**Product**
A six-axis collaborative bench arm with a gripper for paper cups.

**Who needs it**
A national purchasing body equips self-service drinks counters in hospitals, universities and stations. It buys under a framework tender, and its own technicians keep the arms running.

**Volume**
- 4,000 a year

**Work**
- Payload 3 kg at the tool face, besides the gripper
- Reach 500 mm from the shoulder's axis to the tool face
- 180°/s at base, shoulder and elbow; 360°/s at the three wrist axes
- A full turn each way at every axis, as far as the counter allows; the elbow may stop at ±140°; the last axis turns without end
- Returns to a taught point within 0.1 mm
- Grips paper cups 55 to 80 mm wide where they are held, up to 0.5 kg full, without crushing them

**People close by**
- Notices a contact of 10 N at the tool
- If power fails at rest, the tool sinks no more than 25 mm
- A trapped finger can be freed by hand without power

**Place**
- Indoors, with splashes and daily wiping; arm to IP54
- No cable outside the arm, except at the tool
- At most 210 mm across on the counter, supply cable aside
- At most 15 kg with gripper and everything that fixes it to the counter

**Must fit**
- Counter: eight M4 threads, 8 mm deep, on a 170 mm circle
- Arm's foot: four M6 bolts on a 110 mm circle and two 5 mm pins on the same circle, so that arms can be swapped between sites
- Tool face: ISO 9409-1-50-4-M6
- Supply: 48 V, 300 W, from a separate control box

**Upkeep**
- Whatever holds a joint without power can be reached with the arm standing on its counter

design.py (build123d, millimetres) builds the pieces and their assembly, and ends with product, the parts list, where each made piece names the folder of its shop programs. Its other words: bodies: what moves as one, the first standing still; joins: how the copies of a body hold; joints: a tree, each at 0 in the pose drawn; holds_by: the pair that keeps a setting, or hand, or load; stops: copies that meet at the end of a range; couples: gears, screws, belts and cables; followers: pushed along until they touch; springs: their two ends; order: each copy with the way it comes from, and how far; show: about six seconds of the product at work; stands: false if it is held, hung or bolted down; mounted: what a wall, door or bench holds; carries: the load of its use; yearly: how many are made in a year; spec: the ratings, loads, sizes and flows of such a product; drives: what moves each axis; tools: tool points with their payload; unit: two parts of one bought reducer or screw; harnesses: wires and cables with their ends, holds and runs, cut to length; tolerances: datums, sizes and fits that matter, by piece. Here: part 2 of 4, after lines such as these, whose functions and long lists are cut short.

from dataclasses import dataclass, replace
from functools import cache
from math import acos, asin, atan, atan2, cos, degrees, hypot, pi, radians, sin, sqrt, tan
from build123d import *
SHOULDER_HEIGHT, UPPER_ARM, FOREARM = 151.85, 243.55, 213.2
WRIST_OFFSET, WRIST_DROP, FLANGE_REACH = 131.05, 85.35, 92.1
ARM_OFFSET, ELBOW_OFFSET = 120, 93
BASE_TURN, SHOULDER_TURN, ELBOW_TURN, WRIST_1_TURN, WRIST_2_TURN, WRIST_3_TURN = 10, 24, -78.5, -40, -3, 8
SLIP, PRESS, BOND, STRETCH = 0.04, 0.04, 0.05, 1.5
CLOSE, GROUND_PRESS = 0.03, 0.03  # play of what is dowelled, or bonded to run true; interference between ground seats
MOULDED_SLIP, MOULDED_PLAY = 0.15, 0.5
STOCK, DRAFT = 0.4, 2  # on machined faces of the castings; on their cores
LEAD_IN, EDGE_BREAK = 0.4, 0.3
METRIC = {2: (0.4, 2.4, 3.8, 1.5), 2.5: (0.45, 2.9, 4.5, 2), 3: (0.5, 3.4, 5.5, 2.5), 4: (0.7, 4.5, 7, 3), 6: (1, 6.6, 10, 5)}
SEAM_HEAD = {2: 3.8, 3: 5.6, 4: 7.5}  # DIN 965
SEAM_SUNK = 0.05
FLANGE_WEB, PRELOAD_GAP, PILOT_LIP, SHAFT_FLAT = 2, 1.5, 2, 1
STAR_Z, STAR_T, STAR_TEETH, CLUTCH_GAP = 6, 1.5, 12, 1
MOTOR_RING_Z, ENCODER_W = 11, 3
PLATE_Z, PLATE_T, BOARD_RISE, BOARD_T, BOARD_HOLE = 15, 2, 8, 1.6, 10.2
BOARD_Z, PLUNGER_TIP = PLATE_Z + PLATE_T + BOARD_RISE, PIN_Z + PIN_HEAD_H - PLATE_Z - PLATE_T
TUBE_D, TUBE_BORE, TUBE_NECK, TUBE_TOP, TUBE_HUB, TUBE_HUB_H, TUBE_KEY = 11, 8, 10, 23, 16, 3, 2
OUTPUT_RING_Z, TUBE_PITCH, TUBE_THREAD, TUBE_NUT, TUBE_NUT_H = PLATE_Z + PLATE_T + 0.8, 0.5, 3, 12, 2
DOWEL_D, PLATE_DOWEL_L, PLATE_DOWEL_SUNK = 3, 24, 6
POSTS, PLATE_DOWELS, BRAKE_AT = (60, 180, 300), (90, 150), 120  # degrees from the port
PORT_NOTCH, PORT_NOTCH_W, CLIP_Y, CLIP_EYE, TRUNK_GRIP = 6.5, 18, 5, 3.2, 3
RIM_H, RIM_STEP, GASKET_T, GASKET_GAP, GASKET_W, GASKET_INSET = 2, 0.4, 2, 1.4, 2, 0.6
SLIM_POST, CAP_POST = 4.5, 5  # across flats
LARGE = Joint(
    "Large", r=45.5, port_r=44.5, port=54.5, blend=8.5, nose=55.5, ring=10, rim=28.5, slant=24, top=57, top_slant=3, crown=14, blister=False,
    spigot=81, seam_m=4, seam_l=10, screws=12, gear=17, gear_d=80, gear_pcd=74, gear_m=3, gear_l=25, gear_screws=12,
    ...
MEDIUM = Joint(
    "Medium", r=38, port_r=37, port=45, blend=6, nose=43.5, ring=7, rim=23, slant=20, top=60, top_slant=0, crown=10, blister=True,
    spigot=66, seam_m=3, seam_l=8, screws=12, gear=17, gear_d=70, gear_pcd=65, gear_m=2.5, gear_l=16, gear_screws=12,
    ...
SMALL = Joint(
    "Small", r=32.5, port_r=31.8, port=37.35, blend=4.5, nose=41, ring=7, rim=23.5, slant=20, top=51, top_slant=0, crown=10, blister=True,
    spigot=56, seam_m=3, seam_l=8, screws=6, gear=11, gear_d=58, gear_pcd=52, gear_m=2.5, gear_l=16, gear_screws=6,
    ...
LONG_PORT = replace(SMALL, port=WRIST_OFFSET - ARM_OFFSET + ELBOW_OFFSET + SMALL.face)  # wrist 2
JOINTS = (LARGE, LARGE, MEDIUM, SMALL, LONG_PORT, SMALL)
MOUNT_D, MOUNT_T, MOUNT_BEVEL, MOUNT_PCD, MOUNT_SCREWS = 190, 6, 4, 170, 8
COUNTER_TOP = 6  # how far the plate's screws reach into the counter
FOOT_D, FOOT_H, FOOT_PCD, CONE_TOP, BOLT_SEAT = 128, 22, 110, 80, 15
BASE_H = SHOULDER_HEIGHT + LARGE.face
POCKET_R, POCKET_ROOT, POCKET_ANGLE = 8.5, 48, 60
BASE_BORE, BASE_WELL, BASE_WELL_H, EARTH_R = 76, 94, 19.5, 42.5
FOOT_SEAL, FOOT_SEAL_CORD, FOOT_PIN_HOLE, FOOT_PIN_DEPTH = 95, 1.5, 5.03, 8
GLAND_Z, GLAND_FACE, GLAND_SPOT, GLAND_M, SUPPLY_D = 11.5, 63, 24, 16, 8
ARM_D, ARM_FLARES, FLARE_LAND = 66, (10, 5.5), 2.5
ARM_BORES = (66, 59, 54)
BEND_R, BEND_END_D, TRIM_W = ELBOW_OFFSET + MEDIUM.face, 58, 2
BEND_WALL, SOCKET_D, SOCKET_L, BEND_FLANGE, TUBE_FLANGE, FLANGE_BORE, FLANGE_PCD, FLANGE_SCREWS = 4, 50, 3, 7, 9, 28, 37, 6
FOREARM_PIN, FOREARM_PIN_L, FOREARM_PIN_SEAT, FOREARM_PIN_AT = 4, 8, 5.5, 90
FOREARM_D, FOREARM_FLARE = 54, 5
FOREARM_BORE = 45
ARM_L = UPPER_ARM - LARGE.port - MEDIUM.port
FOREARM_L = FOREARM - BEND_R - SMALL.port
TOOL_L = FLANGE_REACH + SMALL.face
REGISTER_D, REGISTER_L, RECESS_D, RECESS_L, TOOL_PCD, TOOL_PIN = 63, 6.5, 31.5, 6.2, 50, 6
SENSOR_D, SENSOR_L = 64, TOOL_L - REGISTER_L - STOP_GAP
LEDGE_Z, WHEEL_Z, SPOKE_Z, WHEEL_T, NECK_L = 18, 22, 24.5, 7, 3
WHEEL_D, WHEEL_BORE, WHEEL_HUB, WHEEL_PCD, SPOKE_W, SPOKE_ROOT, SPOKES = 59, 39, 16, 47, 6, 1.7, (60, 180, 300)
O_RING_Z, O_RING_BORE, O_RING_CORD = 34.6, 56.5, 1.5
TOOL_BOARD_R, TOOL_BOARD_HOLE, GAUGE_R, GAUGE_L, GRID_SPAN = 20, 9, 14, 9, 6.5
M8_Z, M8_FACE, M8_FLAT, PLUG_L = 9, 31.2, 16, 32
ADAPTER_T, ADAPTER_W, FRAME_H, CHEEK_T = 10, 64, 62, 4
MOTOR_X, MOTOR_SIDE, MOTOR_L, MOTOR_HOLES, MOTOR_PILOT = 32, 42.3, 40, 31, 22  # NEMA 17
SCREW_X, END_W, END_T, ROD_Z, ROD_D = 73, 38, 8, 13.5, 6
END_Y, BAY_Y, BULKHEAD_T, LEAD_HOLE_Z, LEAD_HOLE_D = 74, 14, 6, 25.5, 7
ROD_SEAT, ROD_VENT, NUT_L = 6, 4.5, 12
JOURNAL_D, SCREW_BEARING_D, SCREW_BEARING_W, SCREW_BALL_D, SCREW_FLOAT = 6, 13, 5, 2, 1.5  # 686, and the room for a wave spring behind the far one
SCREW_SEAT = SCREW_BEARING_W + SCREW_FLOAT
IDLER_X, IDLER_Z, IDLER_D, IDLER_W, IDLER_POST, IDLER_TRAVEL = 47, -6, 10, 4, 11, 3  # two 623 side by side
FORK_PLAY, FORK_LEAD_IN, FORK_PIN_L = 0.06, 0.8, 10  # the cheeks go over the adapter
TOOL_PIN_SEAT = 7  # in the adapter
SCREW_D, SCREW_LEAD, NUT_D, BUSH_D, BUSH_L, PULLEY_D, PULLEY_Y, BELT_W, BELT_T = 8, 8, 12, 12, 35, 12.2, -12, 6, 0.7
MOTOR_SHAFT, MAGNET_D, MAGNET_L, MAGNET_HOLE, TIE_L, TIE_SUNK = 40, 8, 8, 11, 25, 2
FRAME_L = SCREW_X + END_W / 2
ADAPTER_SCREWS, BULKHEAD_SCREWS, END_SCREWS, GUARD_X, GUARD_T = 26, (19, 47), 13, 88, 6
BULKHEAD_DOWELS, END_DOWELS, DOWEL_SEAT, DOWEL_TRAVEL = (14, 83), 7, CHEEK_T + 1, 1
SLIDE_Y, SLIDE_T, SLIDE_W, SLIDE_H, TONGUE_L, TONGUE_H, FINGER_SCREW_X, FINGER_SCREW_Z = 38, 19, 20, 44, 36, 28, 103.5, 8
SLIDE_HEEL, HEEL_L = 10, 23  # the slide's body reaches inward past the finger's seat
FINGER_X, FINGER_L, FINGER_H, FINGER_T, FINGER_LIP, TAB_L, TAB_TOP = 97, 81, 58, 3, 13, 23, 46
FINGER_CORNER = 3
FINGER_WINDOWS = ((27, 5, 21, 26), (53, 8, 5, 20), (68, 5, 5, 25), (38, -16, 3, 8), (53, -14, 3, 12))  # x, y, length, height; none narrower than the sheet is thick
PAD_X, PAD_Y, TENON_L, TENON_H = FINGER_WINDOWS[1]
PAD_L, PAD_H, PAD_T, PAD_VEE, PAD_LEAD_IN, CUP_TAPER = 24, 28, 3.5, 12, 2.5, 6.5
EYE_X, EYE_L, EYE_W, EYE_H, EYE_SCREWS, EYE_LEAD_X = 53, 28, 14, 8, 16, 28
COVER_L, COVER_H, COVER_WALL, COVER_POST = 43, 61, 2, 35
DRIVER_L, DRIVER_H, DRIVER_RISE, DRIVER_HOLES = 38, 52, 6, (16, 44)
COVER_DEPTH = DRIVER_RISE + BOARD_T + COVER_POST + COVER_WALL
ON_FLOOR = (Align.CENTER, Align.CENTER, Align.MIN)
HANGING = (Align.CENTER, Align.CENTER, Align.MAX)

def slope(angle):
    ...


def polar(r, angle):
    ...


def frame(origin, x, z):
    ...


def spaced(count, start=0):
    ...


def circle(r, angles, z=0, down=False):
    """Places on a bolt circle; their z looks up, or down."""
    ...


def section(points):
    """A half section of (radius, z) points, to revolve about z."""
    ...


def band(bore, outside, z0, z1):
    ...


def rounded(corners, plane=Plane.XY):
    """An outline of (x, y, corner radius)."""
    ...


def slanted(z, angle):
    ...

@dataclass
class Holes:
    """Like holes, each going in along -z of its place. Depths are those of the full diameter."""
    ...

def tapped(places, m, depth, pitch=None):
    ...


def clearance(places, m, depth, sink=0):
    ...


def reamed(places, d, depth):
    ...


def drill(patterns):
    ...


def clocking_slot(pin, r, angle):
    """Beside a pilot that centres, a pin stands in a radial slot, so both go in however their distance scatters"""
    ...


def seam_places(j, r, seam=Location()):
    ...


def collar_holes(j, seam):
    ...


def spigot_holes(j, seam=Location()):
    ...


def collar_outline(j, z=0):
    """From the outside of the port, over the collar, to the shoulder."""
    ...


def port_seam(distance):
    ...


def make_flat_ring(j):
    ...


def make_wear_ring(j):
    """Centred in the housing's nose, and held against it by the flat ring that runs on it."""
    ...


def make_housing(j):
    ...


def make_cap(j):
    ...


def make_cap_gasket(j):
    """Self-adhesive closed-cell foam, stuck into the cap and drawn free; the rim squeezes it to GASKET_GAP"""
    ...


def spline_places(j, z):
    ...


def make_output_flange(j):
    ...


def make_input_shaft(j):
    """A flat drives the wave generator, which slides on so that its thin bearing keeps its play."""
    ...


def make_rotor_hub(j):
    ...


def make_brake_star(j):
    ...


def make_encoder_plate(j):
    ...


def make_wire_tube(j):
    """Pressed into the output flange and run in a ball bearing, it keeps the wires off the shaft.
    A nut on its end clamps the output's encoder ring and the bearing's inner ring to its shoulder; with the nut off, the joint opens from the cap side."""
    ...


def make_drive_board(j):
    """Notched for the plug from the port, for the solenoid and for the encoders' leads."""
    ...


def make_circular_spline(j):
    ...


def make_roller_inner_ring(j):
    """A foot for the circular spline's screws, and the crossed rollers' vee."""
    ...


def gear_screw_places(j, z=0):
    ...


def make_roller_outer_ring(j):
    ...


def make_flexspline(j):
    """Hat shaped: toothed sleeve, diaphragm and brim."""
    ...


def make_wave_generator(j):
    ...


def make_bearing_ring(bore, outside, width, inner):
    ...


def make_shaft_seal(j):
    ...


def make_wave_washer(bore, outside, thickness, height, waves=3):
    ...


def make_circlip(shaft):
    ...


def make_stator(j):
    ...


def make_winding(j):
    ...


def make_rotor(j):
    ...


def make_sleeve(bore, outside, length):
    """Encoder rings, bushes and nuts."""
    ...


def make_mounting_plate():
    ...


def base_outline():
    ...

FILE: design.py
def pin_slot():
    with BuildSketch() as slot:
        with Locations((-FOOT_PCD / 2, 0)):
            SlotCenterToCenter(2, FOOT_PIN_HOLE)
    return slot.sketch


def bolt_pocket_outline():
    """A vee with a round root, open to the outside."""
    apex = POCKET_ROOT + POCKET_R - POCKET_R / sin(radians(POCKET_ANGLE))
    x, y = polar(34, POCKET_ANGLE)
    return [(apex + x, -y, 0), (apex + x + 14, -y, 0), (apex + x + 14, y, 0), (apex + x, y, 0), (apex, 0, POCKET_R)]


GLAND_PLACE = frame((0, GLAND_FACE, GLAND_Z), (1, 0, 0), (0, 1, 0))
EARTH_PLACES = circle(EARTH_R, (200, 150), BASE_WELL_H, down=True)  # for the earth core and the cable's screen
BASE_HOLES = [Holes(circle(FOOT_PCD / 2, [0], down=True), FOOT_PIN_HOLE, FOOT_PIN_DEPTH, reamed=True),
              tapped(EARTH_PLACES, 4, 9), tapped([GLAND_PLACE], GLAND_M, 14, 1.5),
              collar_holes(LARGE, Pos(0, 0, BASE_H))]


def make_base():
    with BuildPart() as base:
        revolve(section(base_outline()), Axis.Z)
        for angle in spaced(4, 45):
            extrude(rounded(bolt_pocket_outline(), Plane.XY.rotated((0, 0, angle)).offset(FOOT_H)), CONE_TOP - FOOT_H, mode=Mode.SUBTRACT)
        with Locations(*circle(FOOT_PCD / 2, spaced(4, 45), FOOT_H)):
            CounterBoreHole(METRIC[6][1] / 2, 5.5, FOOT_H - BOLT_SEAT, FOOT_H)
        with Locations(GLAND_PLACE):
            Cylinder(GLAND_SPOT / 2, 5, align=ON_FLOOR, mode=Mode.SUBTRACT)
        extrude(pin_slot(), FOOT_PIN_DEPTH, mode=Mode.SUBTRACT)
        drill(BASE_HOLES)
    return base.part


def upper_arm_outline():
    low, high, r = (LARGE.spigot - SLIP) / 2, (MEDIUM.spigot - SLIP) / 2, ARM_D / 2
    foot, neck = LARGE.ring + FLARE_LAND, ARM_L - MEDIUM.ring - FLARE_LAND
    wide, bore, narrow = (d / 2 for d in ARM_BORES)
    return [(wide, 0, 0.5), (low, 0, LEAD_IN), (low, LARGE.ring), (LARGE.port_r, LARGE.ring, EDGE_BREAK), (LARGE.port_r, foot), (r, foot + ARM_FLARES[0], 1.5),
            (r, neck - ARM_FLARES[1], 1.5), (MEDIUM.port_r, neck), (MEDIUM.port_r, neck + FLARE_LAND, EDGE_BREAK), (high, neck + FLARE_LAND), (high, ARM_L, LEAD_IN),
            (narrow, ARM_L, 0.5), (narrow, neck), (bore, neck - 4), (bore, foot + 6), (wide, foot)]


UPPER_ARM_HOLES = [spigot_holes(LARGE), spigot_holes(MEDIUM, frame((0, 0, ARM_L), (0, 1, 0), (0, 0, -1)))]


def make_upper_arm():
    with BuildPart() as tube:
        revolve(section(upper_arm_outline()), Axis.Z)
        drill(UPPER_ARM_HOLES)
    return tube.part


@cache
def bend_body(wall=0):
    """A quarter turn from the elbow's output (+x) to the forearm (+z), narrowing as it goes."""
    with BuildPart() as body:
        for angle in range(0, 91, 10):
            share = angle / 90
            r = MEDIUM.port_r + (BEND_END_D / 2 - MEDIUM.port_r) * share * share * (3 - 2 * share)
            thicker = 1.2 * (1 - share) ** 4 if wall else 0  # toward the collar
            across, along = polar(1, angle)
            with BuildSketch(Plane((BEND_R * (1 - along), 0, BEND_R * (1 - across)), x_dir=(along, 0, across), z_dir=(-across, 0, along))):
                Circle(r - wall - thicker)
        loft()
    return body.part


def bend_core(wash=0):
    """It leaves an inner flange for the forearm"""
    flange = BEND_R - SOCKET_L - BEND_FLANGE - wash
    with BuildPart() as core:
        add(bend_body(BEND_WALL + wash))
        split(bisect_by=Plane.XY.offset(flange), keep=Keep.BOTTOM)
        revolve(section(band(0, FLANGE_BORE - 2 * wash, flange, BEND_R)), Axis.Z)
    return core.part


def flange_screw_places(z, down=False):
    return circle(FLANGE_PCD / 2, spaced(FLANGE_SCREWS), z, down)


def flange_pin_place(z):
    return circle(FLANGE_PCD / 2, [FOREARM_PIN_AT], z)


ELBOW_BEND_HOLES = [collar_holes(MEDIUM, port_seam(BEND_R)), tapped(flange_screw_places(BEND_R - SOCKET_L), 4, BEND_FLANGE + 1.5),
                    reamed(flange_pin_place(BEND_R - SOCKET_L), FOREARM_PIN, FOREARM_PIN_L / 2 + 1)]


def make_elbow_bend():
    r = SOCKET_D / 2
    with BuildPart() as bend:
        add(bend_body())
        add(bend_core(), mode=Mode.SUBTRACT)
        revolve(port_seam(BEND_R) * section(collar_outline(MEDIUM)[1:]), Axis.X)
        revolve(section([(0, BEND_R - SOCKET_L), (r, BEND_R - SOCKET_L), (r, BEND_R - LEAD_IN), (r + LEAD_IN + 1, BEND_R + 1), (0, BEND_R + 1)]), Axis.Z, mode=Mode.SUBTRACT)
        drill(ELBOW_BEND_HOLES)
    return bend.part


def forearm_outline():
    """From the bend's end face. Its inner flange is centred in the bend's socket, clocked by a pin and screwed down through the tube"""
    bore, plug, r, spigot = FOREARM_BORE / 2, (SOCKET_D - SLIP) / 2, FOREARM_D / 2, (SMALL.spigot - SLIP) / 2
    neck, floor = FOREARM_L - SMALL.ring - FLARE_LAND, TUBE_FLANGE - SOCKET_L
    return [(FLANGE_BORE / 2, -SOCKET_L, 0.5), (plug, -SOCKET_L, LEAD_IN), (plug, TRIM_W), (r, TRIM_W, EDGE_BREAK), (r, neck - FOREARM_FLARE, 1.5), (SMALL.port_r, neck),
            (SMALL.port_r, neck + FLARE_LAND, EDGE_BREAK), (spigot, neck + FLARE_LAND), (spigot, FOREARM_L, LEAD_IN), (bore, FOREARM_L, 0.5),
            (bore, floor), (FLANGE_BORE / 2, floor)]


FOREARM_HOLES = [spigot_holes(SMALL, frame((0, 0, FOREARM_L), (0, 1, 0), (0, 0, -1))), clearance(flange_screw_places(-SOCKET_L, down=True), 4, TUBE_FLANGE + 1)]


def forearm_slot():
    return clocking_slot(FOREARM_PIN, FLANGE_PCD / 2, FOREARM_PIN_AT)


def make_forearm():
    with BuildPart() as tube:
        revolve(section(forearm_outline()), Axis.Z)
        extrude(Pos(0, 0, -SOCKET_L) * forearm_slot(), FOREARM_PIN_SEAT, mode=Mode.SUBTRACT)
        drill(FOREARM_HOLES)
    return tube.part


def trim_ring_outline():
    bore = (SOCKET_D - STRETCH) / 2
    return [(bore, 0), (BEND_END_D / 2, 0), (BEND_END_D / 2, 1), (FOREARM_D / 2 + 1, TRIM_W + 0.25), (bore, TRIM_W + 0.25)]


def make_trim_ring():
    with BuildPart() as ring:
        revolve(section(trim_ring_outline()), Axis.Z)
    return ring.part


# ---------------------------------------------------------------- force-sensing tool flange

def sensor_housing_outline():
    collar = [(r, -z, *edge) for r, z, *edge in reversed(collar_outline(SMALL)[1:])]
    return [(SMALL.throat, 0), *collar, (SENSOR_D / 2, 0, 1), (SENSOR_D / 2, SENSOR_L, 0.6), (WHEEL_D / 2, SENSOR_L, 0.6), (WHEEL_D / 2, WHEEL_Z),
            (WHEEL_BORE / 2, WHEEL_Z), (WHEEL_BORE / 2, LEDGE_Z), (SMALL.throat, LEDGE_Z)]


M8_PLACE = frame((M8_FACE, 0, M8_Z), (0, 0, 1), (1, 0, 0))
SENSOR_HOUSING_HOLES = [clearance(circle(WHEEL_PCD / 2, spaced(6, 30), LEDGE_Z, down=True), 3, 5),
                        tapped(circle(WHEEL_PCD / 2 - 0.5, SPOKES, LEDGE_Z, down=True), 2.5, 5),
                        tapped([M8_PLACE], 10, 7, 1), collar_holes(SMALL, Rot(180, 0, 0))]


def make_sensor_housing():
    with BuildPart() as housing:
        revolve(section(sensor_housing_outline()), Axis.Z)
        with Locations(M8_PLACE):
            Box(M8_FLAT, SENSOR_D, 3, align=ON_FLOOR, mode=Mode.SUBTRACT)
        drill(SENSOR_HOUSING_HOLES)
    return housing.part


def tool_flange_outline():
    """One block: spoked wheel, neck, and the tool plate with its O-ring's groove."""
    wheel, neck, disc, root = (WHEEL_D - SLIP) / 2, WHEEL_Z + WHEEL_T, WHEEL_D / 2 - 0.2, O_RING_BORE / 2 + 0.05
    return [(0, SPOKE_Z), (WHEEL_BORE / 2, SPOKE_Z), (WHEEL_BORE / 2, WHEEL_Z),
            (wheel, WHEEL_Z, LEAD_IN), (wheel, neck), (WHEEL_HUB / 2, neck), (WHEEL_HUB / 2, neck + NECK_L), (disc, neck + NECK_L),
            (disc, O_RING_Z - 1), (root, O_RING_Z - 1), (root, O_RING_Z + 1), (disc, O_RING_Z + 1), (disc, TOOL_L - REGISTER_L),
            (REGISTER_D / 2, TOOL_L - REGISTER_L), (REGISTER_D / 2, TOOL_L, 0.8), (RECESS_D / 2, TOOL_L, 0.5), (RECESS_D / 2, TOOL_L - RECESS_L), (0, TOOL_L - RECESS_L)]


def spoke_windows(corner=SPOKE_ROOT):
    with BuildSketch(Plane.XY.offset(WHEEL_Z)) as windows:
        Circle(WHEEL_BORE / 2)
        Circle(WHEEL_HUB / 2 + 0.5, mode=Mode.SUBTRACT)
        with PolarLocations(GAUGE_R, len(SPOKES), SPOKES[0]):
            Rectangle(WHEEL_HUB, SPOKE_W, mode=Mode.SUBTRACT)
        fillet(windows.vertices(), corner)
    return windows.sketch


TOOL_FLANGE_HOLES = [tapped(circle(TOOL_PCD / 2, spaced(4, 45), TOOL_L), 6, 7.7), Holes(circle(TOOL_PCD / 2, [0], TOOL_L), TOOL_PIN, 7, reamed=True),
                     tapped(circle(WHEEL_PCD / 2, spaced(6, 30), WHEEL_Z, down=True), 3, WHEEL_T + 1)]
TOOL_FLANGE_HOLES[0].depth, TOOL_FLANGE_HOLES[2].depth = 9.4, WHEEL_T + 1.8  # no drill breaks through the plate, which keeps the flange tight


def make_tool_flange():
    with BuildPart() as flange:
        revolve(section(tool_flange_outline()), Axis.Z)
        extrude(spoke_windows(), WHEEL_T, mode=Mode.SUBTRACT)
        drill(TOOL_FLANGE_HOLES)
    return flange.part


def make_tool_board():
    with BuildPart() as board:
        with BuildSketch() as outline:
            Circle(TOOL_BOARD_R)
            with PolarLocations(TOOL_BOARD_R, len(SPOKES), SPOKES[0]):
                SlotCenterToCenter(6, 6.6)
            fillet([v for v in outline.vertices() if abs(hypot(v.X, v.Y) - TOOL_BOARD_R) < 0.01 and v.X < TOOL_BOARD_R - 1], 1)
        extrude(amount=BOARD_T)
        Hole(TOOL_BOARD_HOLE / 2)
        with Locations(*circle(WHEEL_PCD / 2 - 0.5, SPOKES)):
            Hole(1.35)
    return board.part


def make_strain_gauge():
    """Its grids lie at both ends of the spoke, where it bends most, and beside both edges"""
    with BuildPart() as gauge:
        Box(GAUGE_L, SPOKE_W - 0.4, 0.3, align=HANGING)
        with GridLocations(GRID_SPAN, SPOKE_W / 2, 2, 2):
            Box(1.5, 1.5, 0.4, align=HANGING)
    return gauge.part


def make_tool_socket():
    """M8, eight poles (IEC 61076-2-104), screwed in by its M10 x 1 back."""
    with BuildPart() as socket:
        with BuildSketch():
            RegularPolygon(5.5, 6, major_radius=False)
        extrude(amount=3)
        Cylinder(5, 4.5, align=HANGING)
        Cylinder(4, 9.5, align=ON_FLOOR)
        with Locations(Pos(0, 0, 9.5), *circle(1.9, spaced(7), 9.5)):
            Cylinder(0.35, 4, align=HANGING, mode=Mode.SUBTRACT)
    return socket.part


def make_tool_plug():
    """Straight M8 plug, behind its coupling nut; it fits wherever the socket's key comes to stand"""
    with BuildPart() as plug:
        revolve(section([(0, 6.5), (4, 6.5), (4, 11), (5, 11), (5, PLUG_L - 9), (3.2, PLUG_L), (0, PLUG_L)]), Axis.Z)
    return plug.part


# ---------------------------------------------------------------- gripper

def edge_places(xs, thickness):
    """In the upper and lower edge of an upright plate, under the cheeks."""
    return [frame((x, side * FRAME_H / 2, thickness / 2), (1, 0, 0), (0, side, 0)) for x in xs for side in (-1, 1)]


def edge_holes(xs, thickness):
    return tapped(edge_places(xs, thickness), 3, 7)


def dowel_holes(places):
    return reamed(places, DOWEL_D + CLOSE, DOWEL_SEAT)


def dowel_slot():
    """Of the two dowels in an edge, one stands in a hole and one in a slot along it, so both go in however their distance scatters"""
    with BuildSketch() as slot:
        SlotCenterToCenter(DOWEL_TRAVEL, DOWEL_D + CLOSE)
    return slot.sketch


def cut_dowel_slots(places):
    for place in places:
        extrude(place * dowel_slot(), -DOWEL_SEAT, mode=Mode.SUBTRACT)


FORK_PINS = circle(BAY_Y + BULKHEAD_T / 2, spaced(2), ADAPTER_T)
ADAPTER_HOLES = [edge_holes((-ADAPTER_SCREWS, ADAPTER_SCREWS), ADAPTER_T), reamed(FORK_PINS, DOWEL_D, FORK_PIN_L / 2 + 0.5)]


def adapter_slot():
    return clocking_slot(TOOL_PIN, TOOL_PCD / 2, 0)


def adapter_outline():
    with BuildSketch() as outline:
        RectangleRounded(ADAPTER_W, FRAME_H - FORK_PLAY, 1)
    return outline.sketch


def make_adapter():
    """Mates with ISO 9409-1-50-4-M6. Motor plate and driver plate seat on its face, each over a dowel."""
    with BuildPart() as adapter:
        extrude(adapter_outline(), ADAPTER_T)
        chamfer(adapter.edges().group_by(Axis.Z)[-1], FORK_LEAD_IN)
        Cylinder((RECESS_D - SLIP) / 2, 3, align=HANGING)
        chamfer(adapter.edges().sort_by(Axis.Z)[0], LEAD_IN)
        with Locations(*circle(TOOL_PCD / 2, spaced(4, 45), ADAPTER_T)):
            CounterBoreHole(METRIC[6][1] / 2, 5.5, 6.2, ADAPTER_T)
        extrude(adapter_slot(), TOOL_PIN_SEAT, mode=Mode.SUBTRACT)
        drill(ADAPTER_HOLES)
    return adapter.part


CHEEK_SCREWS = [(x, side * y) for side in (-1, 1) for x, y in [(ADAPTER_T / 2, ADAPTER_SCREWS), *[(x, BAY_Y + BULKHEAD_T / 2) for x in BULKHEAD_SCREWS],
                                                               *[(SCREW_X + x, END_Y + END_T / 2) for x in (-END_SCREWS, END_SCREWS)]]] + [(GUARD_X, 0)]
CHEEK_DOWELS = [Pos(x, side * y, CHEEK_T) for side in (-1, 1) for x, y in [*[(x, BAY_Y + BULKHEAD_T / 2) for x in BULKHEAD_DOWELS],
                                                                           *[(SCREW_X + x, END_Y + END_T / 2) for x in (-END_DOWELS, END_DOWELS)]]]
EYE_PLACES = [Pos(EYE_X + side * EYE_SCREWS / 2, 0, CHEEK_T) for side in (-1, 1)]
CHEEK_HOLES = [clearance([Pos(x, y, CHEEK_T) for x, y in CHEEK_SCREWS], 3, CHEEK_T + 1), tapped(EYE_PLACES, 3, CHEEK_T + 1),
               reamed(CHEEK_DOWELS, DOWEL_D, CHEEK_T + 1)]


def make_cheek():
    half = [(0, ADAPTER_W / 2), (FRAME_L - END_W, ADAPTER_W / 2), (FRAME_L - END_W, END_Y + END_T), (FRAME_L, END_Y + END_T)]
    with BuildPart() as cheek:
        extrude(rounded([(x, -y, 2) for x, y in half] + [(x, y, 2) for x, y in reversed(half)]), CHEEK_T)
        with Locations((EYE_LEAD_X, 0)):
            Hole(4)
        drill(CHEEK_HOLES)
    return cheek.part


def motor_places(z):
    return [Pos(MOTOR_X + x * MOTOR_HOLES / 2, y * MOTOR_HOLES / 2, z) for x in (-1, 1) for y in (-1, 1)]


def bulkhead():
    """The plates on both sides of the belt; they stop the slides, and their milled edges space the cheeks and seat on the adapter"""
    with BuildSketch() as plate:
        with Locations((ADAPTER_T, 0)):
            RectangleRounded(FRAME_L - ADAPTER_T - 0.3, FRAME_H, 1, align=(Align.MIN, Align.CENTER))
        with Locations((SCREW_X, 0)):
            SlotCenterToCenter(2 * ROD_Z, BUSH_D + 1.5, rotation=90, mode=Mode.SUBTRACT)
    return plate.sketch


BULKHEAD_SLOTS = edge_places(BULKHEAD_DOWELS[1:], BULKHEAD_T)
BULKHEAD_EDGE_HOLES = [edge_holes(BULKHEAD_SCREWS, BULKHEAD_T), dowel_holes(edge_places(BULKHEAD_DOWELS[:1], BULKHEAD_T))]
FORK_HOLE = reamed([frame((ADAPTER_T, 0, BULKHEAD_T / 2), (0, 1, 0), (-1, 0, 0))], DOWEL_D + CLOSE, FORK_PIN_L / 2 + 1)
LEAD_HOLE = Holes([Pos(MOTOR_X, LEAD_HOLE_Z, BULKHEAD_T)], LEAD_HOLE_D, BULKHEAD_T + 1)
MOTOR_PLATE_HOLES = [clearance(motor_places(BULKHEAD_T), 3, BULKHEAD_T + 1), LEAD_HOLE]
DRIVER_PLACES = [Pos(x * DRIVER_HOLES[0] / 2, y * DRIVER_HOLES[1] / 2) for x in (-1, 1) for y in (-1, 1)]
DRIVER_PLATE_HOLES = [tapped([Pos(MOTOR_X, 0, BULKHEAD_T) * place for place in DRIVER_PLACES], 3, BULKHEAD_T + 1), LEAD_HOLE]


def make_motor_plate():
    """Its bore centres the motor by the NEMA 17 pilot, and so the magnet under the encoder chip."""
    with BuildPart() as plate:
        extrude(bulkhead(), BULKHEAD_T)
        with Locations((MOTOR_X, 0, BULKHEAD_T)):
            CounterSinkHole((MOTOR_PILOT + CLOSE) / 2, (MOTOR_PILOT + CLOSE) / 2 + LEAD_IN, BULKHEAD_T, 90)
        cut_dowel_slots(BULKHEAD_SLOTS)
        drill(MOTOR_PLATE_HOLES + BULKHEAD_EDGE_HOLES + [FORK_HOLE])
    return plate.part


def idler_slot():
    with BuildSketch() as slot:
        with Locations((IDLER_X, IDLER_Z)):
            SlotCenterToCenter(IDLER_TRAVEL, METRIC[3][1], rotation=90)
    return slot.sketch


def fork_slot():
    """Of the adapter's two dowels, one stands in the motor plate's hole and one in this slot, which is open across the driver plate's edge"""
    with BuildSketch() as slot:
        with Locations((ADAPTER_T, 0)):
            SlotCenterToCenter(FORK_PIN_L + 1, DOWEL_D + CLOSE)
    return slot.sketch


def make_driver_plate():
    """The magnet on the motor's shaft looks through it at the board. The idler shifts in the slot to tighten the belt."""
    with BuildPart() as plate:
        extrude(bulkhead(), BULKHEAD_T)
        with Locations((MOTOR_X, 0)):
            Hole(MAGNET_HOLE / 2)
        extrude(idler_slot(), BULKHEAD_T, mode=Mode.SUBTRACT)
        extrude(fork_slot(), BULKHEAD_T, mode=Mode.SUBTRACT)
        cut_dowel_slots(BULKHEAD_SLOTS)
        drill(DRIVER_PLATE_HOLES + BULKHEAD_EDGE_HOLES)
    return plate.part


BELT_GUARD_HOLES = [edge_holes([0], GUARD_T)]


def make_belt_guard():
    with BuildPart() as guard:
        with BuildSketch():
            RectangleRounded(2 * BAY_Y - 0.6, FRAME_H, 1)
        extrude(amount=GUARD_T)
        drill(BELT_GUARD_HOLES)
    return guard.part


ROD_PLACES = [Pos(0, side * ROD_Z, END_T) for side in (-1, 1)]
END_DOWEL_PLACES = edge_places((-END_DOWELS, END_DOWELS), END_T)
END_PLATE_SLOTS = END_DOWEL_PLACES[1:3]  # across the diagonal, so that the plate fits either way up
END_PLATE_HOLES = [edge_holes((-END_SCREWS, END_SCREWS), END_T), dowel_holes(END_DOWEL_PLACES[::3])]


def make_end_plate():
    """Its inner face, with the seat of a 686 bearing and the stepped seats that shut in the rods, is the upper one."""
    r, floor = SCREW_BEARING_D / 2, END_T - SCREW_SEAT
    with BuildPart() as plate:
        with BuildSketch():
            RectangleRounded(END_W, FRAME_H, 1)
        extrude(amount=END_T)
        revolve(section([(0, 0), (r - 1, 0), (r - 1, floor), (r, floor), (r, END_T - 0.3), (r + 0.3, END_T), (0, END_T)]), Axis.Z, mode=Mode.SUBTRACT)
        with Locations(*ROD_PLACES):
            CounterBoreHole(ROD_VENT / 2, ROD_D / 2 - 0.1, ROD_SEAT + 0.5, END_T)
            CounterSinkHole(ROD_D / 2, ROD_D / 2 + 0.3, ROD_SEAT, 90)
        cut_dowel_slots(END_PLATE_SLOTS)
        drill(END_PLATE_HOLES)
    return plate.part


def slide_outline():
    half = [(-SLIDE_W / 2, SLIDE_H / 2, 3), (SLIDE_W / 2, SLIDE_H / 2, 3), (SLIDE_W / 2 + 6, TONGUE_H / 2, 6), (TONGUE_L, TONGUE_H / 2, 3)]
    return rounded([(x, -y, r) for x, y, r in half] + half[::-1])


NUT_SCREW = frame((-SLIDE_W / 2, 0, SLIDE_T - NUT_L / 2), (0, 1, 0), (-1, 0, 0))
SLIDE_HOLES = [Holes([Pos(0, side * ROD_Z, SLIDE_T) for side in (-1, 1)], BUSH_D, SLIDE_T + SLIDE_HEEL + 1, sink=BUSH_D + 0.6, reamed=True),
               replace(tapped([Pos(FINGER_SCREW_X - SCREW_X, side * FINGER_SCREW_Z) * Rot(180, 0, 0) for side in (-1, 1)], 4, 9), depth=SLIDE_T + 1),
               tapped([NUT_SCREW], 3, 5.5)]


def make_slide():
    """Two long ball bushes take the finger's moment. In gripping, the nut bears on the floor of its seat; a set screw keeps it from turning."""
    r, hole, floor = NUT_D / 2, SCREW_D / 2 + 0.5, SLIDE_T - NUT_L
    with BuildPart() as slide:
        extrude(Pos(0, 0, -SLIDE_HEEL) * slide_outline(), SLIDE_HEEL + SLIDE_T)
        with Locations((HEEL_L, 0)):  # the finger's seat
            Box(TONGUE_L, SLIDE_H, SLIDE_HEEL, align=(Align.MIN, Align.CENTER, Align.MAX), mode=Mode.SUBTRACT)
        revolve(section([(0, -SLIDE_HEEL), (hole, -SLIDE_HEEL), (hole, floor), (r, floor), (r, SLIDE_T - 0.3), (r + 0.3, SLIDE_T), (0, SLIDE_T)]), Axis.Z, mode=Mode.SUBTRACT)
        drill(SLIDE_HOLES)
    return slide.part


def finger_openings():
    with BuildSketch() as openings:
        for x, y, length, height in FINGER_WINDOWS:
            with Locations((x, y)):
                RectangleRounded(length, height, min(length / 2 - 0.2, 3))
        with Locations(*[(FINGER_SCREW_X - FINGER_X, side * FINGER_SCREW_Z) for side in (-1, 1)]):
            Circle(METRIC[4][1] / 2)
    return openings.sketch


def make_finger(mirrored=False):
    """A sheet channel with its lips turned outward; a tab rises from the upper lip."""
    t, half = FINGER_T, FINGER_H / 2
    channel = [(half - t, t, t), (t - half, t, t), (t - half, FINGER_LIP, 0), (-half, FINGER_LIP, 0), (-half, 0, 2 * t), (half, 0, 2 * t)]
    tab = [(half, FINGER_LIP + 2 * t, t), (TAB_TOP, FINGER_LIP + 2 * t, 0), (TAB_TOP, FINGER_LIP + 3 * t, 0), (half - t, FINGER_LIP + 3 * t, 2 * t)]
    with BuildPart() as finger:
        extrude(rounded(channel + [(half, FINGER_LIP, 0), (half - t, FINGER_LIP, 0)], Plane.YZ), FINGER_L, dir=(1, 0, 0))
        extrude(rounded(channel + tab, Plane.YZ), TAB_L, dir=(1, 0, 0))
        lip_ends = [edge for edge in finger.edges().filter_by(Axis.Y) if abs(edge.center().Z - FINGER_LIP) < 0.01 and abs(edge.center().X - TAB_L) > 1]
        fillet(lip_ends + finger.edges().filter_by(Axis.Z).group_by(Axis.Y)[-1], FINGER_CORNER)
        extrude(finger_openings(), t, mode=Mode.SUBTRACT)
        if mirrored:
            mirror(about=Plane.XZ, mode=Mode.REPLACE)
    return finger.part


def make_finger_pad():
    """A vee that leans like the cup's wall and bears on two lines, with a lead-in at each end; its tenon sits in a window of the finger"""
    crest = PAD_L / 2 - PAD_LEAD_IN
    half = [(crest, crest * slope(PAD_VEE)), (crest + 2 * PAD_LEAD_IN, crest * slope(PAD_VEE) - 2 * PAD_LEAD_IN * slope(35)), (crest + 2 * PAD_LEAD_IN, 10)]
    with BuildPart() as pad:
        with BuildSketch():
            RectangleRounded(PAD_L, PAD_H, 3)
        extrude(amount=8, taper=DRAFT)
        with BuildSketch(Plane((0, 0, PAD_T), x_dir=(1, 0, 0), z_dir=(0, -1, slope(CUP_TAPER)))):
            Polygon((0, 0), *half, *[(-x, y) for x, y in reversed(half)], align=None)
        extrude(amount=PAD_H, both=True, mode=Mode.SUBTRACT)
        with BuildSketch():
            SlotOverall(TENON_H - MOULDED_PLAY, TENON_L - MOULDED_PLAY, rotation=90)
        extrude(amount=-2, taper=DRAFT)
    return pad.part


COVER_SCREWS = [place * Pos(0, 0, COVER_DEPTH) for place in DRIVER_PLACES[::3]]
CABLE_ENTRY, CABLE_HOLE = Pos(-11, 0, COVER_DEPTH - COVER_WALL), 8


def cover_box(wall=0):
    with BuildPart() as box:
        with BuildSketch():
            RectangleRounded(COVER_L - 2 * wall, COVER_H - 2 * wall, 5 - wall)
        extrude(amount=COVER_DEPTH - wall, taper=1)
        fillet(box.edges().group_by(Axis.Z)[-1], 3 - wall)
    return box.part

def make_driver_cover():
    with BuildPart() as cover:
        add(cover_box())
        add(cover_box(COVER_WALL), mode=Mode.SUBTRACT)
        clearance(COVER_SCREWS, 3, COVER_WALL).cut()
        with Locations(CABLE_ENTRY):
            Hole(CABLE_HOLE / 2)
    return cover.part


def make_gripper_board():
    with BuildPart() as board:
        with BuildSketch():
            RectangleRounded(DRIVER_L, DRIVER_H, 3)
            with Locations((0, -DRIVER_H / 2)):  # notch for the leads
                RectangleRounded(LEAD_HOLE_D, 9, 2, mode=Mode.SUBTRACT)
        extrude(amount=BOARD_T)
        with Locations(*DRIVER_PLACES):
            Hole(1.6)
    return board.part


STEPPER_HOLES = [tapped([Pos(-MOTOR_X, 0, 0) * place for place in motor_places(0)], 3, 4.5)]
TIE_PLACES = [place * Pos(0, 0, -MOTOR_L) * Rot(180, 0, 0) for place in STEPPER_HOLES[0].places]


def make_stepper():
    with BuildPart() as motor:
        for z0, z1, corner in ((0, 8, 3), (8, MOTOR_L - 10, 5), (MOTOR_L - 10, MOTOR_L, 3)):  # front bell, stack, rear bell
            with BuildSketch(Plane.XY.offset(-z1)) as outline:
                Rectangle(MOTOR_SIDE, MOTOR_SIDE)
                chamfer(outline.vertices(), corner)
            extrude(amount=z1 - z0)
        Cylinder(MOTOR_PILOT / 2, 2, align=ON_FLOOR)
        with Locations((0, MOTOR_SIDE / 2 + 3.5, 7 - MOTOR_L)):  # outlet of the leads
            Box(16, 8, 9)
        revolve(section([(0, -MOTOR_L), (4.5, -MOTOR_L), (4.5, 2 - MOTOR_L), (2.55, 2 - MOTOR_L), (2.55, 8 - MOTOR_L), (11.1, 8 - MOTOR_L),
                         (11.1, -6), (2.55, -6), (2.55, 2), (0, 2)]), Axis.Z, mode=Mode.SUBTRACT)
        with Locations(*TIE_PLACES):
            CounterBoreHole(1.5, 3, TIE_SUNK, TIE_SUNK + TIE_L)
        drill(STEPPER_HOLES)
    return motor.part


def make_stepper_rotor():
    with BuildPart() as rotor:
        revolve(section([(0, 1 - MOTOR_L), (2.5, 1 - MOTOR_L), (2.5, 8.05 - MOTOR_L), (11, 8.05 - MOTOR_L), (11, -6.05), (2.5, -6.05),
                         (2.5, MOTOR_SHAFT, LEAD_IN), (0, MOTOR_SHAFT)]), Axis.Z)
        with Locations((0, 3, 15)):
            Box(5, 2, 18, mode=Mode.SUBTRACT)
    return rotor.part


def make_encoder_magnet():
    bore = (5 + BOND) / 2
    with BuildPart() as magnet:
        revolve(section([(0, 0), (bore, 0), (bore, -MAGNET_L / 2, 0.3), (MAGNET_D / 2, -MAGNET_L / 2), (MAGNET_D / 2, MAGNET_L / 2, 0.3), (0, MAGNET_L / 2)]), Axis.Z)
    return magnet.part


def set_screw_place(r):
    return frame((0, r, 3.7), (1, 0, 0), (0, 1, 0))


def make_pulley(bore):
    """GT2, 20 teeth, drawn at their tips."""
    with BuildPart() as pulley:
        revolve(section([(bore / 2, 0), (8, 0), (8, 7.4), (PULLEY_D / 2, 7.4), (PULLEY_D / 2, 14.6), (8, 14.6), (8, 16), (bore / 2, 16)]), Axis.Z)
        with Locations(set_screw_place(0)):
            Cylinder(1.5, 9, align=ON_FLOOR, mode=Mode.SUBTRACT)
    return pulley.part


def belt_loop(depth):
    """Round both pulleys and over the idler, so far out from the pulleys' teeth."""
    r, idler, centre = PULLEY_D / 2 + depth, IDLER_D / 2 + BELT_T - depth, Vector(IDLER_X, IDLER_Z)
    with BuildSketch() as loop:
        with BuildLine():
            Line((MOTOR_X, r), (SCREW_X, r))
            on_idler = []
            for x, side in ((MOTOR_X, -1), (SCREW_X, 1)):
                toward = centre - (x, 0)
                out = Vector(*polar(1, degrees(atan2(toward.Y, toward.X) + side * acos((r + idler) / toward.length))))
                on_idler.append(centre - out * idler)
                ThreePointArc((x, r), (x + side * r, 0), out * r + (x, 0))
                Line(out * r + (x, 0), on_idler[-1])
            ThreePointArc(on_idler[0], centre + (0, idler), on_idler[1])
        make_face()
    return loop.sketch


def make_belt():
    with BuildPart() as belt:
        extrude(belt_loop(BELT_T), BELT_W, dir=(0, 0, 1))
        extrude(belt_loop(0), BELT_W, dir=(0, 0, 1), mode=Mode.SUBTRACT)
    return belt.part


def make_screw_bearing(inner):
    """The row of balls, which carries the thrust from ring to ring, is drawn as one with the outer ring"""
    with BuildPart() as ring:
        add(make_bearing_ring(JOURNAL_D, SCREW_BEARING_D, SCREW_BEARING_W, inner))
        with Locations((0, 0, SCREW_BEARING_W / 2)):
            Torus((JOURNAL_D + SCREW_BEARING_D) / 4, SCREW_BALL_D / 2 + 0.05 * inner, mode=Mode.SUBTRACT if inner else Mode.ADD)
    return ring.part


def make_lead_screw():
    """Right hand on one side of the pulley's flat, left hand on the other.
    The near bearing stands on the floor of its seat; the far one slides, and a wave spring behind it takes up the scatter of the length."""
    end, near, r, journal = END_Y + END_T - 1, END_Y + SCREW_FLOAT, SCREW_D / 2, JOURNAL_D / 2
    with BuildPart() as screw:
        revolve(section([(0, -end), (journal, -end, LEAD_IN), (journal, -near), (r, -near), (r, END_Y), (journal, END_Y), (journal, end, LEAD_IN), (0, end)]), Axis.Z)
        with Locations((0, r + 0.5, PULLEY_Y + 3.7)):
            Box(SCREW_D, 2, 6, mode=Mode.SUBTRACT)
    return screw.part


def make_cup_sensor():
    """Looks out between the fingers."""
    with BuildPart() as sensor:
        with BuildSketch():
            RectangleRounded(EYE_L, EYE_W, 2)
            with GridLocations(EYE_SCREWS, 0, 2, 1):
                Circle(1.6, mode=Mode.SUBTRACT)
        extrude(amount=EYE_H)
        with Locations(*[(EYE_L / 2, y, EYE_H / 2) for y in (-2.6, 2.6)]):
            Cylinder(2, 1, rotation=(0, 90, 0), mode=Mode.SUBTRACT)
    return sensor.part


# ---------------------------------------------------------------- standard parts

def key_socket(across, z):
    with BuildSketch(Plane.XY.offset(z)) as socket:
        RegularPolygon(across / 2, 6, major_radius=False)
    return socket.sketch


def make_cap_screw(m, length):
    _, _, head, key = METRIC[m]
    with BuildPart() as screw:
        revolve(section([(0, -length), (m / 2, -length, 0.12 * m), (m / 2, 0), (head / 2, 0), (head / 2, m, 0.1 * m), (0, m)]), Axis.Z)
        extrude(key_socket(key, m), -0.55 * m, mode=Mode.SUBTRACT)
    return screw.part


def make_button_screw(m, length):
    with BuildPart() as screw:
        with BuildSketch(Plane.XZ):
            with BuildLine():
                Polyline((0.4 * m, 0.55 * m), (0, 0.55 * m), (0, -length), (0.38 * m, -length), (m / 2, 0.12 * m - length), (m / 2, 0), (0.95 * m, 0), (0.95 * m, 0.08 * m))
                RadiusArc((0.4 * m, 0.55 * m), (0.95 * m, 0.08 * m), 1.1 * m)
            make_face()
        revolve(axis=Axis.Z)
        extrude(key_socket(METRIC[m][3] - 0.5, 0.55 * m), -0.35 * m, mode=Mode.SUBTRACT)
    return screw.part


def make_flanged_screw(m, length):
    with BuildPart() as screw:
        add(make_button_screw(m, length))
        revolve(section(band(m, 2.3 * m, 0, 0.2 * m)), Axis.Z)
    return screw.part


def make_countersunk_screw(m, length, head):
    with BuildPart() as screw:
        revolve(section([(0, -length), (m / 2, -length, 0.1 * m), (m / 2, (m - head) / 2), (head / 2, 0), (0, 0)]), Axis.Z)
        extrude(key_socket(METRIC[m][3] - 0.5, 0), -0.4 * m, mode=Mode.SUBTRACT)
    return screw.part


def make_set_screw():
    with BuildPart() as screw:
        revolve(section([(0, -4), (1.5, -4, 0.5), (1.5, 0), (0, 0)]), Axis.Z)
        extrude(key_socket(1.5, 0), -1.5, mode=Mode.SUBTRACT)
    return screw.part


def make_standoff(length, across=SLIM_POST):
    """M3, male and female, with a stud of 6."""
    with BuildPart() as standoff:
        extrude(key_socket(across, 0), length)
        Cylinder(1.5, 6, align=HANGING)
        with Locations((0, 0, length)):
            Cylinder(1.5, min(6, length - 1), align=HANGING, mode=Mode.SUBTRACT)
    return standoff.part


def make_thin_nut(m, across, height):
    with BuildPart() as nut:
        extrude(key_socket(across, 0), height)
        Hole(m / 2)
    return nut.part


def make_dowel(d, length):
    with BuildPart() as pin:
        Cylinder(d / 2, length, align=ON_FLOOR)
        chamfer(pin.edges().filter_by(GeomType.CIRCLE), LEAD_IN)
    return pin.part


def make_o_ring(bore, cord):
    with BuildPart() as ring:
        Torus((bore + cord) / 2, cord / 2)
    return ring.part


def make_gland():
    """M16 x 1.5, closed on the cable."""
    with BuildPart() as gland:
        extrude(key_socket(19, 0), 3.5)
        revolve(section([(0, -8), (GLAND_M / 2, -8), (GLAND_M / 2, 0), (7.6, 0), (7.6, 5.5), (10.6, 5.5), (10.6, 19), (7.6, 25), (0, 25)]), Axis.Z)
        Hole(SUPPLY_D / 2)
    return gland.part


def make_shaft_bearing_inner(j):
    return make_bearing_ring(j.shaft_d, j.bearing_d, j.bearing_w, inner=True)


def make_shaft_bearing_outer(j):
    return make_bearing_ring(j.shaft_d, j.bearing_d, j.bearing_w, inner=False)


def make_hub_circlip(j):
    return make_circlip(j.star_bore)


def make_preload_washer(j):  # the wave springs stand higher when free, and their turns are drawn as one
    width, thickness, turns, _ = j.preload
    return make_wave_washer(j.bearing_d - 0.3 - 2 * width, j.bearing_d - 0.3, turns * thickness, PRELOAD_GAP + 0.15)


def make_clutch_washer(j):
    return make_wave_washer(j.star_bore + 0.2, j.star_bore + 6, j.clutch_t, CLUTCH_GAP + 0.2)


def make_motor_encoder_ring(j):
    """Set in the grade of retaining compound that a puller parts: it is drawn off by its steel back to change the brake star."""
    return make_sleeve(j.encoder_bore, j.encoder_d, ENCODER_W)


def make_output_encoder_ring(j):
    """Its hub stands on the inner ring of the wire tube's bearing."""
    with BuildPart() as ring:
        add(make_sleeve(TUBE_NECK, j.encoder_d, ENCODER_W))
        revolve(section(band(TUBE_NECK + 1.5, j.encoder_d, 0, 0.5)), Axis.Z, mode=Mode.SUBTRACT)
    return ring.part


def make_gear_screw(j):
    return make_cap_screw(j.gear_m, j.gear_l)


def make_spline_screw(j):
    return make_cap_screw(j.spline_m, j.spline_l)


def make_seam_screw(j):
    return make_countersunk_screw(j.seam_m, j.seam_l, SEAM_HEAD[j.seam_m])


def make_cap_standoff(j):
    return make_standoff(j.cap_post, CAP_POST)


# ---------------------------------------------------------------- where everything stands

X, Y, Z, ORIGIN = Vector(1, 0, 0), Vector(0, 1, 0), Vector(0, 0, 1), Vector()
FOOT = Pos(0, 0, COUNTER_TOP + MOUNT_T) * Rot(0, 0, BASE_TURN)
LINK_1 = Pos(0, 0, COUNTER_TOP + MOUNT_T + SHOULDER_HEIGHT)
LINK_2 = LINK_1 * Pos(ARM_OFFSET, 0, 0) * Rot(SHOULDER_TURN, 0, 0)
LINK_3 = LINK_2 * Pos(-ELBOW_OFFSET, 0, UPPER_ARM) * Rot(ELBOW_TURN, 0, 0)
LINK_4 = LINK_3 * Pos(WRIST_OFFSET - ARM_OFFSET + ELBOW_OFFSET, 0, FOREARM) * Rot(WRIST_1_TURN, 0, 0)
LINK_5 = LINK_4 * Pos(0, 0, WRIST_DROP) * Rot(0, 0, WRIST_2_TURN)
LINK_6 = LINK_5 * Rot(WRIST_3_TURN, 0, 0)
TOOL = LINK_6 * frame((-SMALL.face, 0, 0), Z, X)
GRIPPER = LINK_6 * frame((FLANGE_REACH, 0, 0), X, -Y)

AXES = ("base", "shoulder", "elbow", "wrist 1", "wrist 2", "wrist 3")
LINKS = ("foot", "shoulder link", "upper arm", "forearm", "wrist link 1", "wrist link 2", "tool")
HOUSING_LINK, OUTPUT_LINK = (1, 2, 2, 3, 4, 5), (0, 1, 3, 4, 5, 6)
HOUSINGS = [LINK_1, LINK_2 * frame(ORIGIN, Z, X), LINK_2 * frame(Z * UPPER_ARM, -Z, X),
            LINK_3 * frame(Z * FOREARM, -Z, -X), LINK_4 * frame(ORIGIN, -X, -Z), LINK_5 * frame(ORIGIN, -Z, -X)]
PORTS = [place * port_seam(j.port) for place, j in zip(HOUSINGS, JOINTS)]
OUTPUTS = [FOOT * Pos(0, 0, BASE_H), PORTS[0], LINK_3 * port_seam(BEND_R), PORTS[4], PORTS[5], TOOL * Rot(180, 0, 0)]
SEAMS = [(LARGE, OUTPUTS[0], 0), (LARGE, OUTPUTS[1], 1), (LARGE, PORTS[1], 2), (MEDIUM, PORTS[2], 2), (MEDIUM, OUTPUTS[2], 3),
         (SMALL, PORTS[3], 3), (SMALL, OUTPUTS[3], 4), (SMALL, OUTPUTS[4], 5), (SMALL, OUTPUTS[5], 6)]  # size, place, link
LARGE_DECKS = [place * Pos(0, 0, j.deck) for place, j in zip(HOUSINGS, JOINTS) if j.heat_bridge]
FOREARM_FOOT = LINK_3 * Pos(0, 0, BEND_R)
SLIP_RING = HOUSINGS[5] * Pos(0, 0, SMALL.deck + BOARD_Z)
TOOL_BOARD = TOOL * Pos(0, 0, LEDGE_Z) * Rot(180, 0, 0)


def across(x, y, z=0, way=1):
    """In the gripper, with its own z along the lead screw."""
    return GRIPPER * frame((x, y, z), X, Y * way)


def upright(x, y):
    """In the gripper, with its own z along the lead screw and its own y up."""
    return GRIPPER * frame((x, y, 0), -X, Y)


CHEEKS = [GRIPPER * Rot(turn, 0, 0) * Pos(0, 0, FRAME_H / 2) for turn in (0, 180)]
MOTOR_PLATE, DRIVER_PLATE = across(0, -BAY_Y, way=-1), across(0, BAY_Y + BULKHEAD_T, way=-1)
STEPPER_FACE, COVER = upright(MOTOR_X, -BAY_Y - BULKHEAD_T), across(MOTOR_X, BAY_Y + BULKHEAD_T)
DRIVER_POSTS = [COVER * place for place in DRIVER_PLACES]
SCREW_BEARINGS = [across(SCREW_X, -END_Y - SCREW_FLOAT, way=-1), across(SCREW_X, END_Y)]
IDLER = DRIVER_PLATE * Pos(IDLER_X, IDLER_Z, BULKHEAD_T)
IDLER_BEARINGS = [IDLER * Pos(0, 0, IDLER_POST + n * IDLER_W) for n in range(2)]
SLIDES = [across(SCREW_X, side * SLIDE_Y, way=side) for side in (-1, 1)]
FINGERS = {side: across(FINGER_X, side * (SLIDE_Y - FINGER_T), way=side) for side in (-1, 1)}


def gasket_place(j):
    return Location(slanted(j.rim + RIM_H + GASKET_GAP, j.slant)) * Pos(-GASKET_T / 2 * slope(j.slant), 0, -GASKET_T)


def brake_place(j, z):
    return circle(j.pin_r, [BRAKE_AT], j.deck + z)


def clip_place(j):
    return Pos(j.board_r - PORT_NOTCH, CLIP_Y, j.deck + BOARD_Z + BOARD_T / 2)


def on_tube(j, z):
    """From the output's face to a height over the deck."""
    return Pos(0, 0, j.deck + z - j.face)


def head_place(j, z, down=False):
    return [Rot(0, 0, j.heads_at) * Pos(j.head_r, 0, j.deck + z) * Rot(180 * down, 0, 0)]


def copies(piece, places):
    return [place * piece for place in places]


def fixed(size, make, *places, on=HOUSINGS):
    """A piece's copies in all joints of one size, placed from the housing."""
    return copies(make(size), [joint * place for joint, j in zip(on, JOINTS) if j.name == size.name for place in places or [Location()]])


def output(size, make, *places):
    """The same, placed from the output's face."""
    return fixed(size, make, *places, on=OUTPUTS)


def in_every_joint(piece, places, on=HOUSINGS):
    return copies(piece, [joint * place for joint, j in zip(on, JOINTS) for place in places(j)])


def flat_rings(size):
    return copies(make_flat_ring(size), [seam for j, seam, _ in SEAMS if j is size])


def seam_screws(size):
    return copies(make_seam_screw(size), [place for j, seam, _ in SEAMS if j is size for place in seam_places(j, j.collar_r - SEAM_SUNK, seam)])


if __name__ == "__main__":
    assembly = Compound(children=[
        FOOT * Pos(0, 0, -MOUNT_T) * make_mounting_plate(),  # Mounting plate-1
        *copies(make_countersunk_screw(4, MOUNT_T + COUNTER_TOP, 8.96), [FOOT * place for place in circle(MOUNT_PCD / 2, spaced(MOUNT_SCREWS), -0.02)]),  # Counter screw
        *copies(make_dowel(5, 12), [FOOT * place for place in circle(FOOT_PCD / 2, spaced(2), -MOUNT_T)]),  # Base pin
        FOOT * make_base(),  # Base-1
        FOOT * Pos(0, 0, 0.4 * FOOT_SEAL_CORD) * make_o_ring(FOOT_SEAL, FOOT_SEAL_CORD),  # Foot seal-1
        *copies(make_cap_screw(6, 20), [FOOT * place for place in circle(FOOT_PCD / 2, spaced(4, 45), BOLT_SEAT)]),  # Base bolt
        FOOT * GLAND_PLACE * make_gland(),  # Cable gland-1
        *copies(make_cap_screw(4, 8), [FOOT * place * Pos(0, 0, 0.8) for place in EARTH_PLACES]),  # Earth screw
        *fixed(LARGE, make_housing),  # Large housing
        *fixed(MEDIUM, make_housing),  # Medium housing
        *copies(make_housing(SMALL), [HOUSINGS[3], HOUSINGS[5]]),  # Small housing
        HOUSINGS[4] * make_housing(LONG_PORT),  # Long port housing-1
        *flat_rings(LARGE),  # Large flat ring
        *flat_rings(MEDIUM),  # Medium flat ring
        *flat_rings(SMALL),  # Small flat ring
        *seam_screws(LARGE),  # Large seam screw
        *seam_screws(MEDIUM),  # Medium seam screw
        *seam_screws(SMALL),  # Small seam screw
        *fixed(LARGE, make_cap),  # Large cap
        *fixed(LARGE, make_cap_gasket, gasket_place(LARGE)),  # Large cap gasket
        *fixed(LARGE, make_wear_ring, Pos(0, 0, -LARGE.nose)),  # Large wear ring
        *output(LARGE, make_output_flange),  # Large output flange
        *output(LARGE, make_wire_tube),  # Large wire tube
        *output(LARGE, make_shaft_seal, Pos(0, 0, FLANGE_WEB)),  # Large front seal
        *output(LARGE, make_preload_washer, Pos(0, 0, FLANGE_WEB + LARGE.seal_w)),  # Large preload washer
        *output(LARGE, make_shaft_bearing_outer, Pos(0, 0, LARGE.flange_h - LARGE.bearing_w)),  # Large front bearing outer ring
        *output(LARGE, make_shaft_bearing_inner, Pos(0, 0, LARGE.flange_h - LARGE.bearing_w)),  # Large front bearing inner ring
        *output(LARGE, make_circular_spline, Pos(0, 0, LARGE.flange_h)),  # Large circular spline
        *output(LARGE, make_roller_inner_ring, Pos(0, 0, LARGE.flange_h)),  # Large crossed roller inner ring
        *output(LARGE, make_spline_screw, *spline_places(LARGE, LARGE.spline_sunk)),  # Large spline screw
        *fixed(LARGE, make_roller_outer_ring, Pos(0, 0, LARGE.gear_z)),  # Large crossed roller outer ring
        *fixed(LARGE, make_flexspline, Pos(0, 0, LARGE.gear_z)),  # Large flexspline
        *fixed(LARGE, make_gear_screw, *gear_screw_places(LARGE, LARGE.gear_z)),  # Large gear screw
        *fixed(LARGE, make_wave_generator, Pos(0, 0, LARGE.gear_z)),  # Large wave generator
        *fixed(LARGE, make_input_shaft, Pos(0, 0, LARGE.gear_z)),  # Large input shaft
        *fixed(LARGE, make_shaft_bearing_outer, Pos(0, 0, LARGE.seat)),  # Large rear bearing outer ring
        *fixed(LARGE, make_shaft_bearing_inner, Pos(0, 0, LARGE.seat)),  # Large rear bearing inner ring
        *fixed(LARGE, make_shaft_seal, Pos(0, 0, LARGE.seal_z)),  # Large rear seal
        *fixed(LARGE, make_stator, Pos(0, 0, LARGE.stack_z)),  # Large stator
        *fixed(LARGE, make_winding, Pos(0, 0, LARGE.stack_z)),  # Large winding
        *fixed(LARGE, make_rotor, Pos(0, 0, LARGE.stack_z)),  # Large rotor
        *fixed(LARGE, make_rotor_hub, Pos(0, 0, LARGE.deck)),  # Large rotor hub
        *fixed(LARGE, make_brake_star, Pos(0, 0, LARGE.deck + STAR_Z)),  # Large brake star
        *fixed(LARGE, make_clutch_washer, Pos(0, 0, LARGE.deck + STAR_Z + STAR_T - 0.2)),  # Large clutch wave washer
        *fixed(LARGE, make_hub_circlip, Pos(0, 0, LARGE.deck + STAR_Z + STAR_T + CLUTCH_GAP)),  # Large circlip
        *fixed(LARGE, make_motor_encoder_ring, Pos(0, 0, LARGE.deck + MOTOR_RING_Z)),  # Large motor encoder ring
        *output(LARGE, make_output_encoder_ring, on_tube(LARGE, OUTPUT_RING_Z)),  # Large output encoder ring
        *fixed(LARGE, make_encoder_plate, Pos(0, 0, LARGE.deck + PLATE_Z)),  # Large encoder plate
        *fixed(LARGE, make_drive_board, Pos(0, 0, LARGE.deck + BOARD_Z)),  # Large drive board
        *fixed(LARGE, make_cap_standoff, *circle(LARGE.post_r, POSTS, LARGE.deck + BOARD_Z + BOARD_T)),  # Large cap standoff
        *fixed(MEDIUM, make_cap),  # Medium cap
        *fixed(MEDIUM, make_cap_gasket, gasket_place(MEDIUM)),  # Medium cap gasket
        *fixed(MEDIUM, make_wear_ring, Pos(0, 0, -MEDIUM.nose)),  # Medium wear ring
        *output(MEDIUM, make_output_flange),  # Medium output flange
        *output(MEDIUM, make_wire_tube),  # Medium wire tube
        *output(MEDIUM, make_shaft_seal, Pos(0, 0, FLANGE_WEB)),  # Medium front seal
        *output(MEDIUM, make_preload_washer, Pos(0, 0, FLANGE_WEB + MEDIUM.seal_w)),  # Medium preload washer
        *output(MEDIUM, make_shaft_bearing_outer, Pos(0, 0, MEDIUM.flange_h - MEDIUM.bearing_w)),  # Medium front bearing outer ring
        *output(MEDIUM, make_shaft_bearing_inner, Pos(0, 0, MEDIUM.flange_h - MEDIUM.bearing_w)),  # Medium front bearing inner ring
        *output(MEDIUM, make_circular_spline, Pos(0, 0, MEDIUM.flange_h)),  # Medium circular spline
        *output(MEDIUM, make_roller_inner_ring, Pos(0, 0, MEDIUM.flange_h)),  # Medium crossed roller inner ring
        *output(MEDIUM, make_spline_screw, *spline_places(MEDIUM, MEDIUM.spline_sunk)),  # Medium spline screw
        *fixed(MEDIUM, make_roller_outer_ring, Pos(0, 0, MEDIUM.gear_z)),  # Medium crossed roller outer ring
        *fixed(MEDIUM, make_flexspline, Pos(0, 0, MEDIUM.gear_z)),  # Medium flexspline
        *fixed(MEDIUM, make_gear_screw, *gear_screw_places(MEDIUM, MEDIUM.gear_z)),  # Medium gear screw
        *fixed(MEDIUM, make_wave_generator, Pos(0, 0, MEDIUM.gear_z)),  # Medium wave generator
        *fixed(MEDIUM, make_input_shaft, Pos(0, 0, MEDIUM.gear_z)),  # Medium input shaft
        *fixed(MEDIUM, make_shaft_bearing_outer, Pos(0, 0, MEDIUM.seat)),  # Medium rear bearing outer ring
        *fixed(MEDIUM, make_shaft_bearing_inner, Pos(0, 0, MEDIUM.seat)),  # Medium rear bearing inner ring
        *fixed(MEDIUM, make_shaft_seal, Pos(0, 0, MEDIUM.seal_z)),  # Medium rear seal
        *fixed(MEDIUM, make_stator, Pos(0, 0, MEDIUM.stack_z)),  # Medium stator
        *fixed(MEDIUM, make_winding, Pos(0, 0, MEDIUM.stack_z)),  # Medium winding
        *fixed(MEDIUM, make_rotor, Pos(0, 0, MEDIUM.stack_z)),  # Medium rotor
        *fixed(MEDIUM, make_rotor_hub, Pos(0, 0, MEDIUM.deck)),  # Medium rotor hub
        *fixed(MEDIUM, make_brake_star, Pos(0, 0, MEDIUM.deck + STAR_Z)),  # Medium brake star
        *fixed(MEDIUM, make_clutch_washer, Pos(0, 0, MEDIUM.deck + STAR_Z + STAR_T - 0.2)),  # Medium clutch wave washer
        *fixed(MEDIUM, make_hub_circlip, Pos(0, 0, MEDIUM.deck + STAR_Z + STAR_T + CLUTCH_GAP)),  # Medium circlip
        *fixed(MEDIUM, make_motor_encoder_ring, Pos(0, 0, MEDIUM.deck + MOTOR_RING_Z)),  # Medium motor encoder ring
        *output(MEDIUM, make_output_encoder_ring, on_tube(MEDIUM, OUTPUT_RING_Z)),  # Medium output encoder ring
        *fixed(MEDIUM, make_encoder_plate, Pos(0, 0, MEDIUM.deck + PLATE_Z)),  # Medium encoder plate
        *fixed(MEDIUM, make_drive_board, Pos(0, 0, MEDIUM.deck + BOARD_Z)),  # Medium drive board
        *fixed(MEDIUM, make_cap_standoff, *circle(MEDIUM.post_r, POSTS, MEDIUM.deck + BOARD_Z + BOARD_T)),  # Medium cap standoff
        *fixed(SMALL, make_cap),  # Small cap
        *fixed(SMALL, make_cap_gasket, gasket_place(SMALL)),  # Small cap gasket
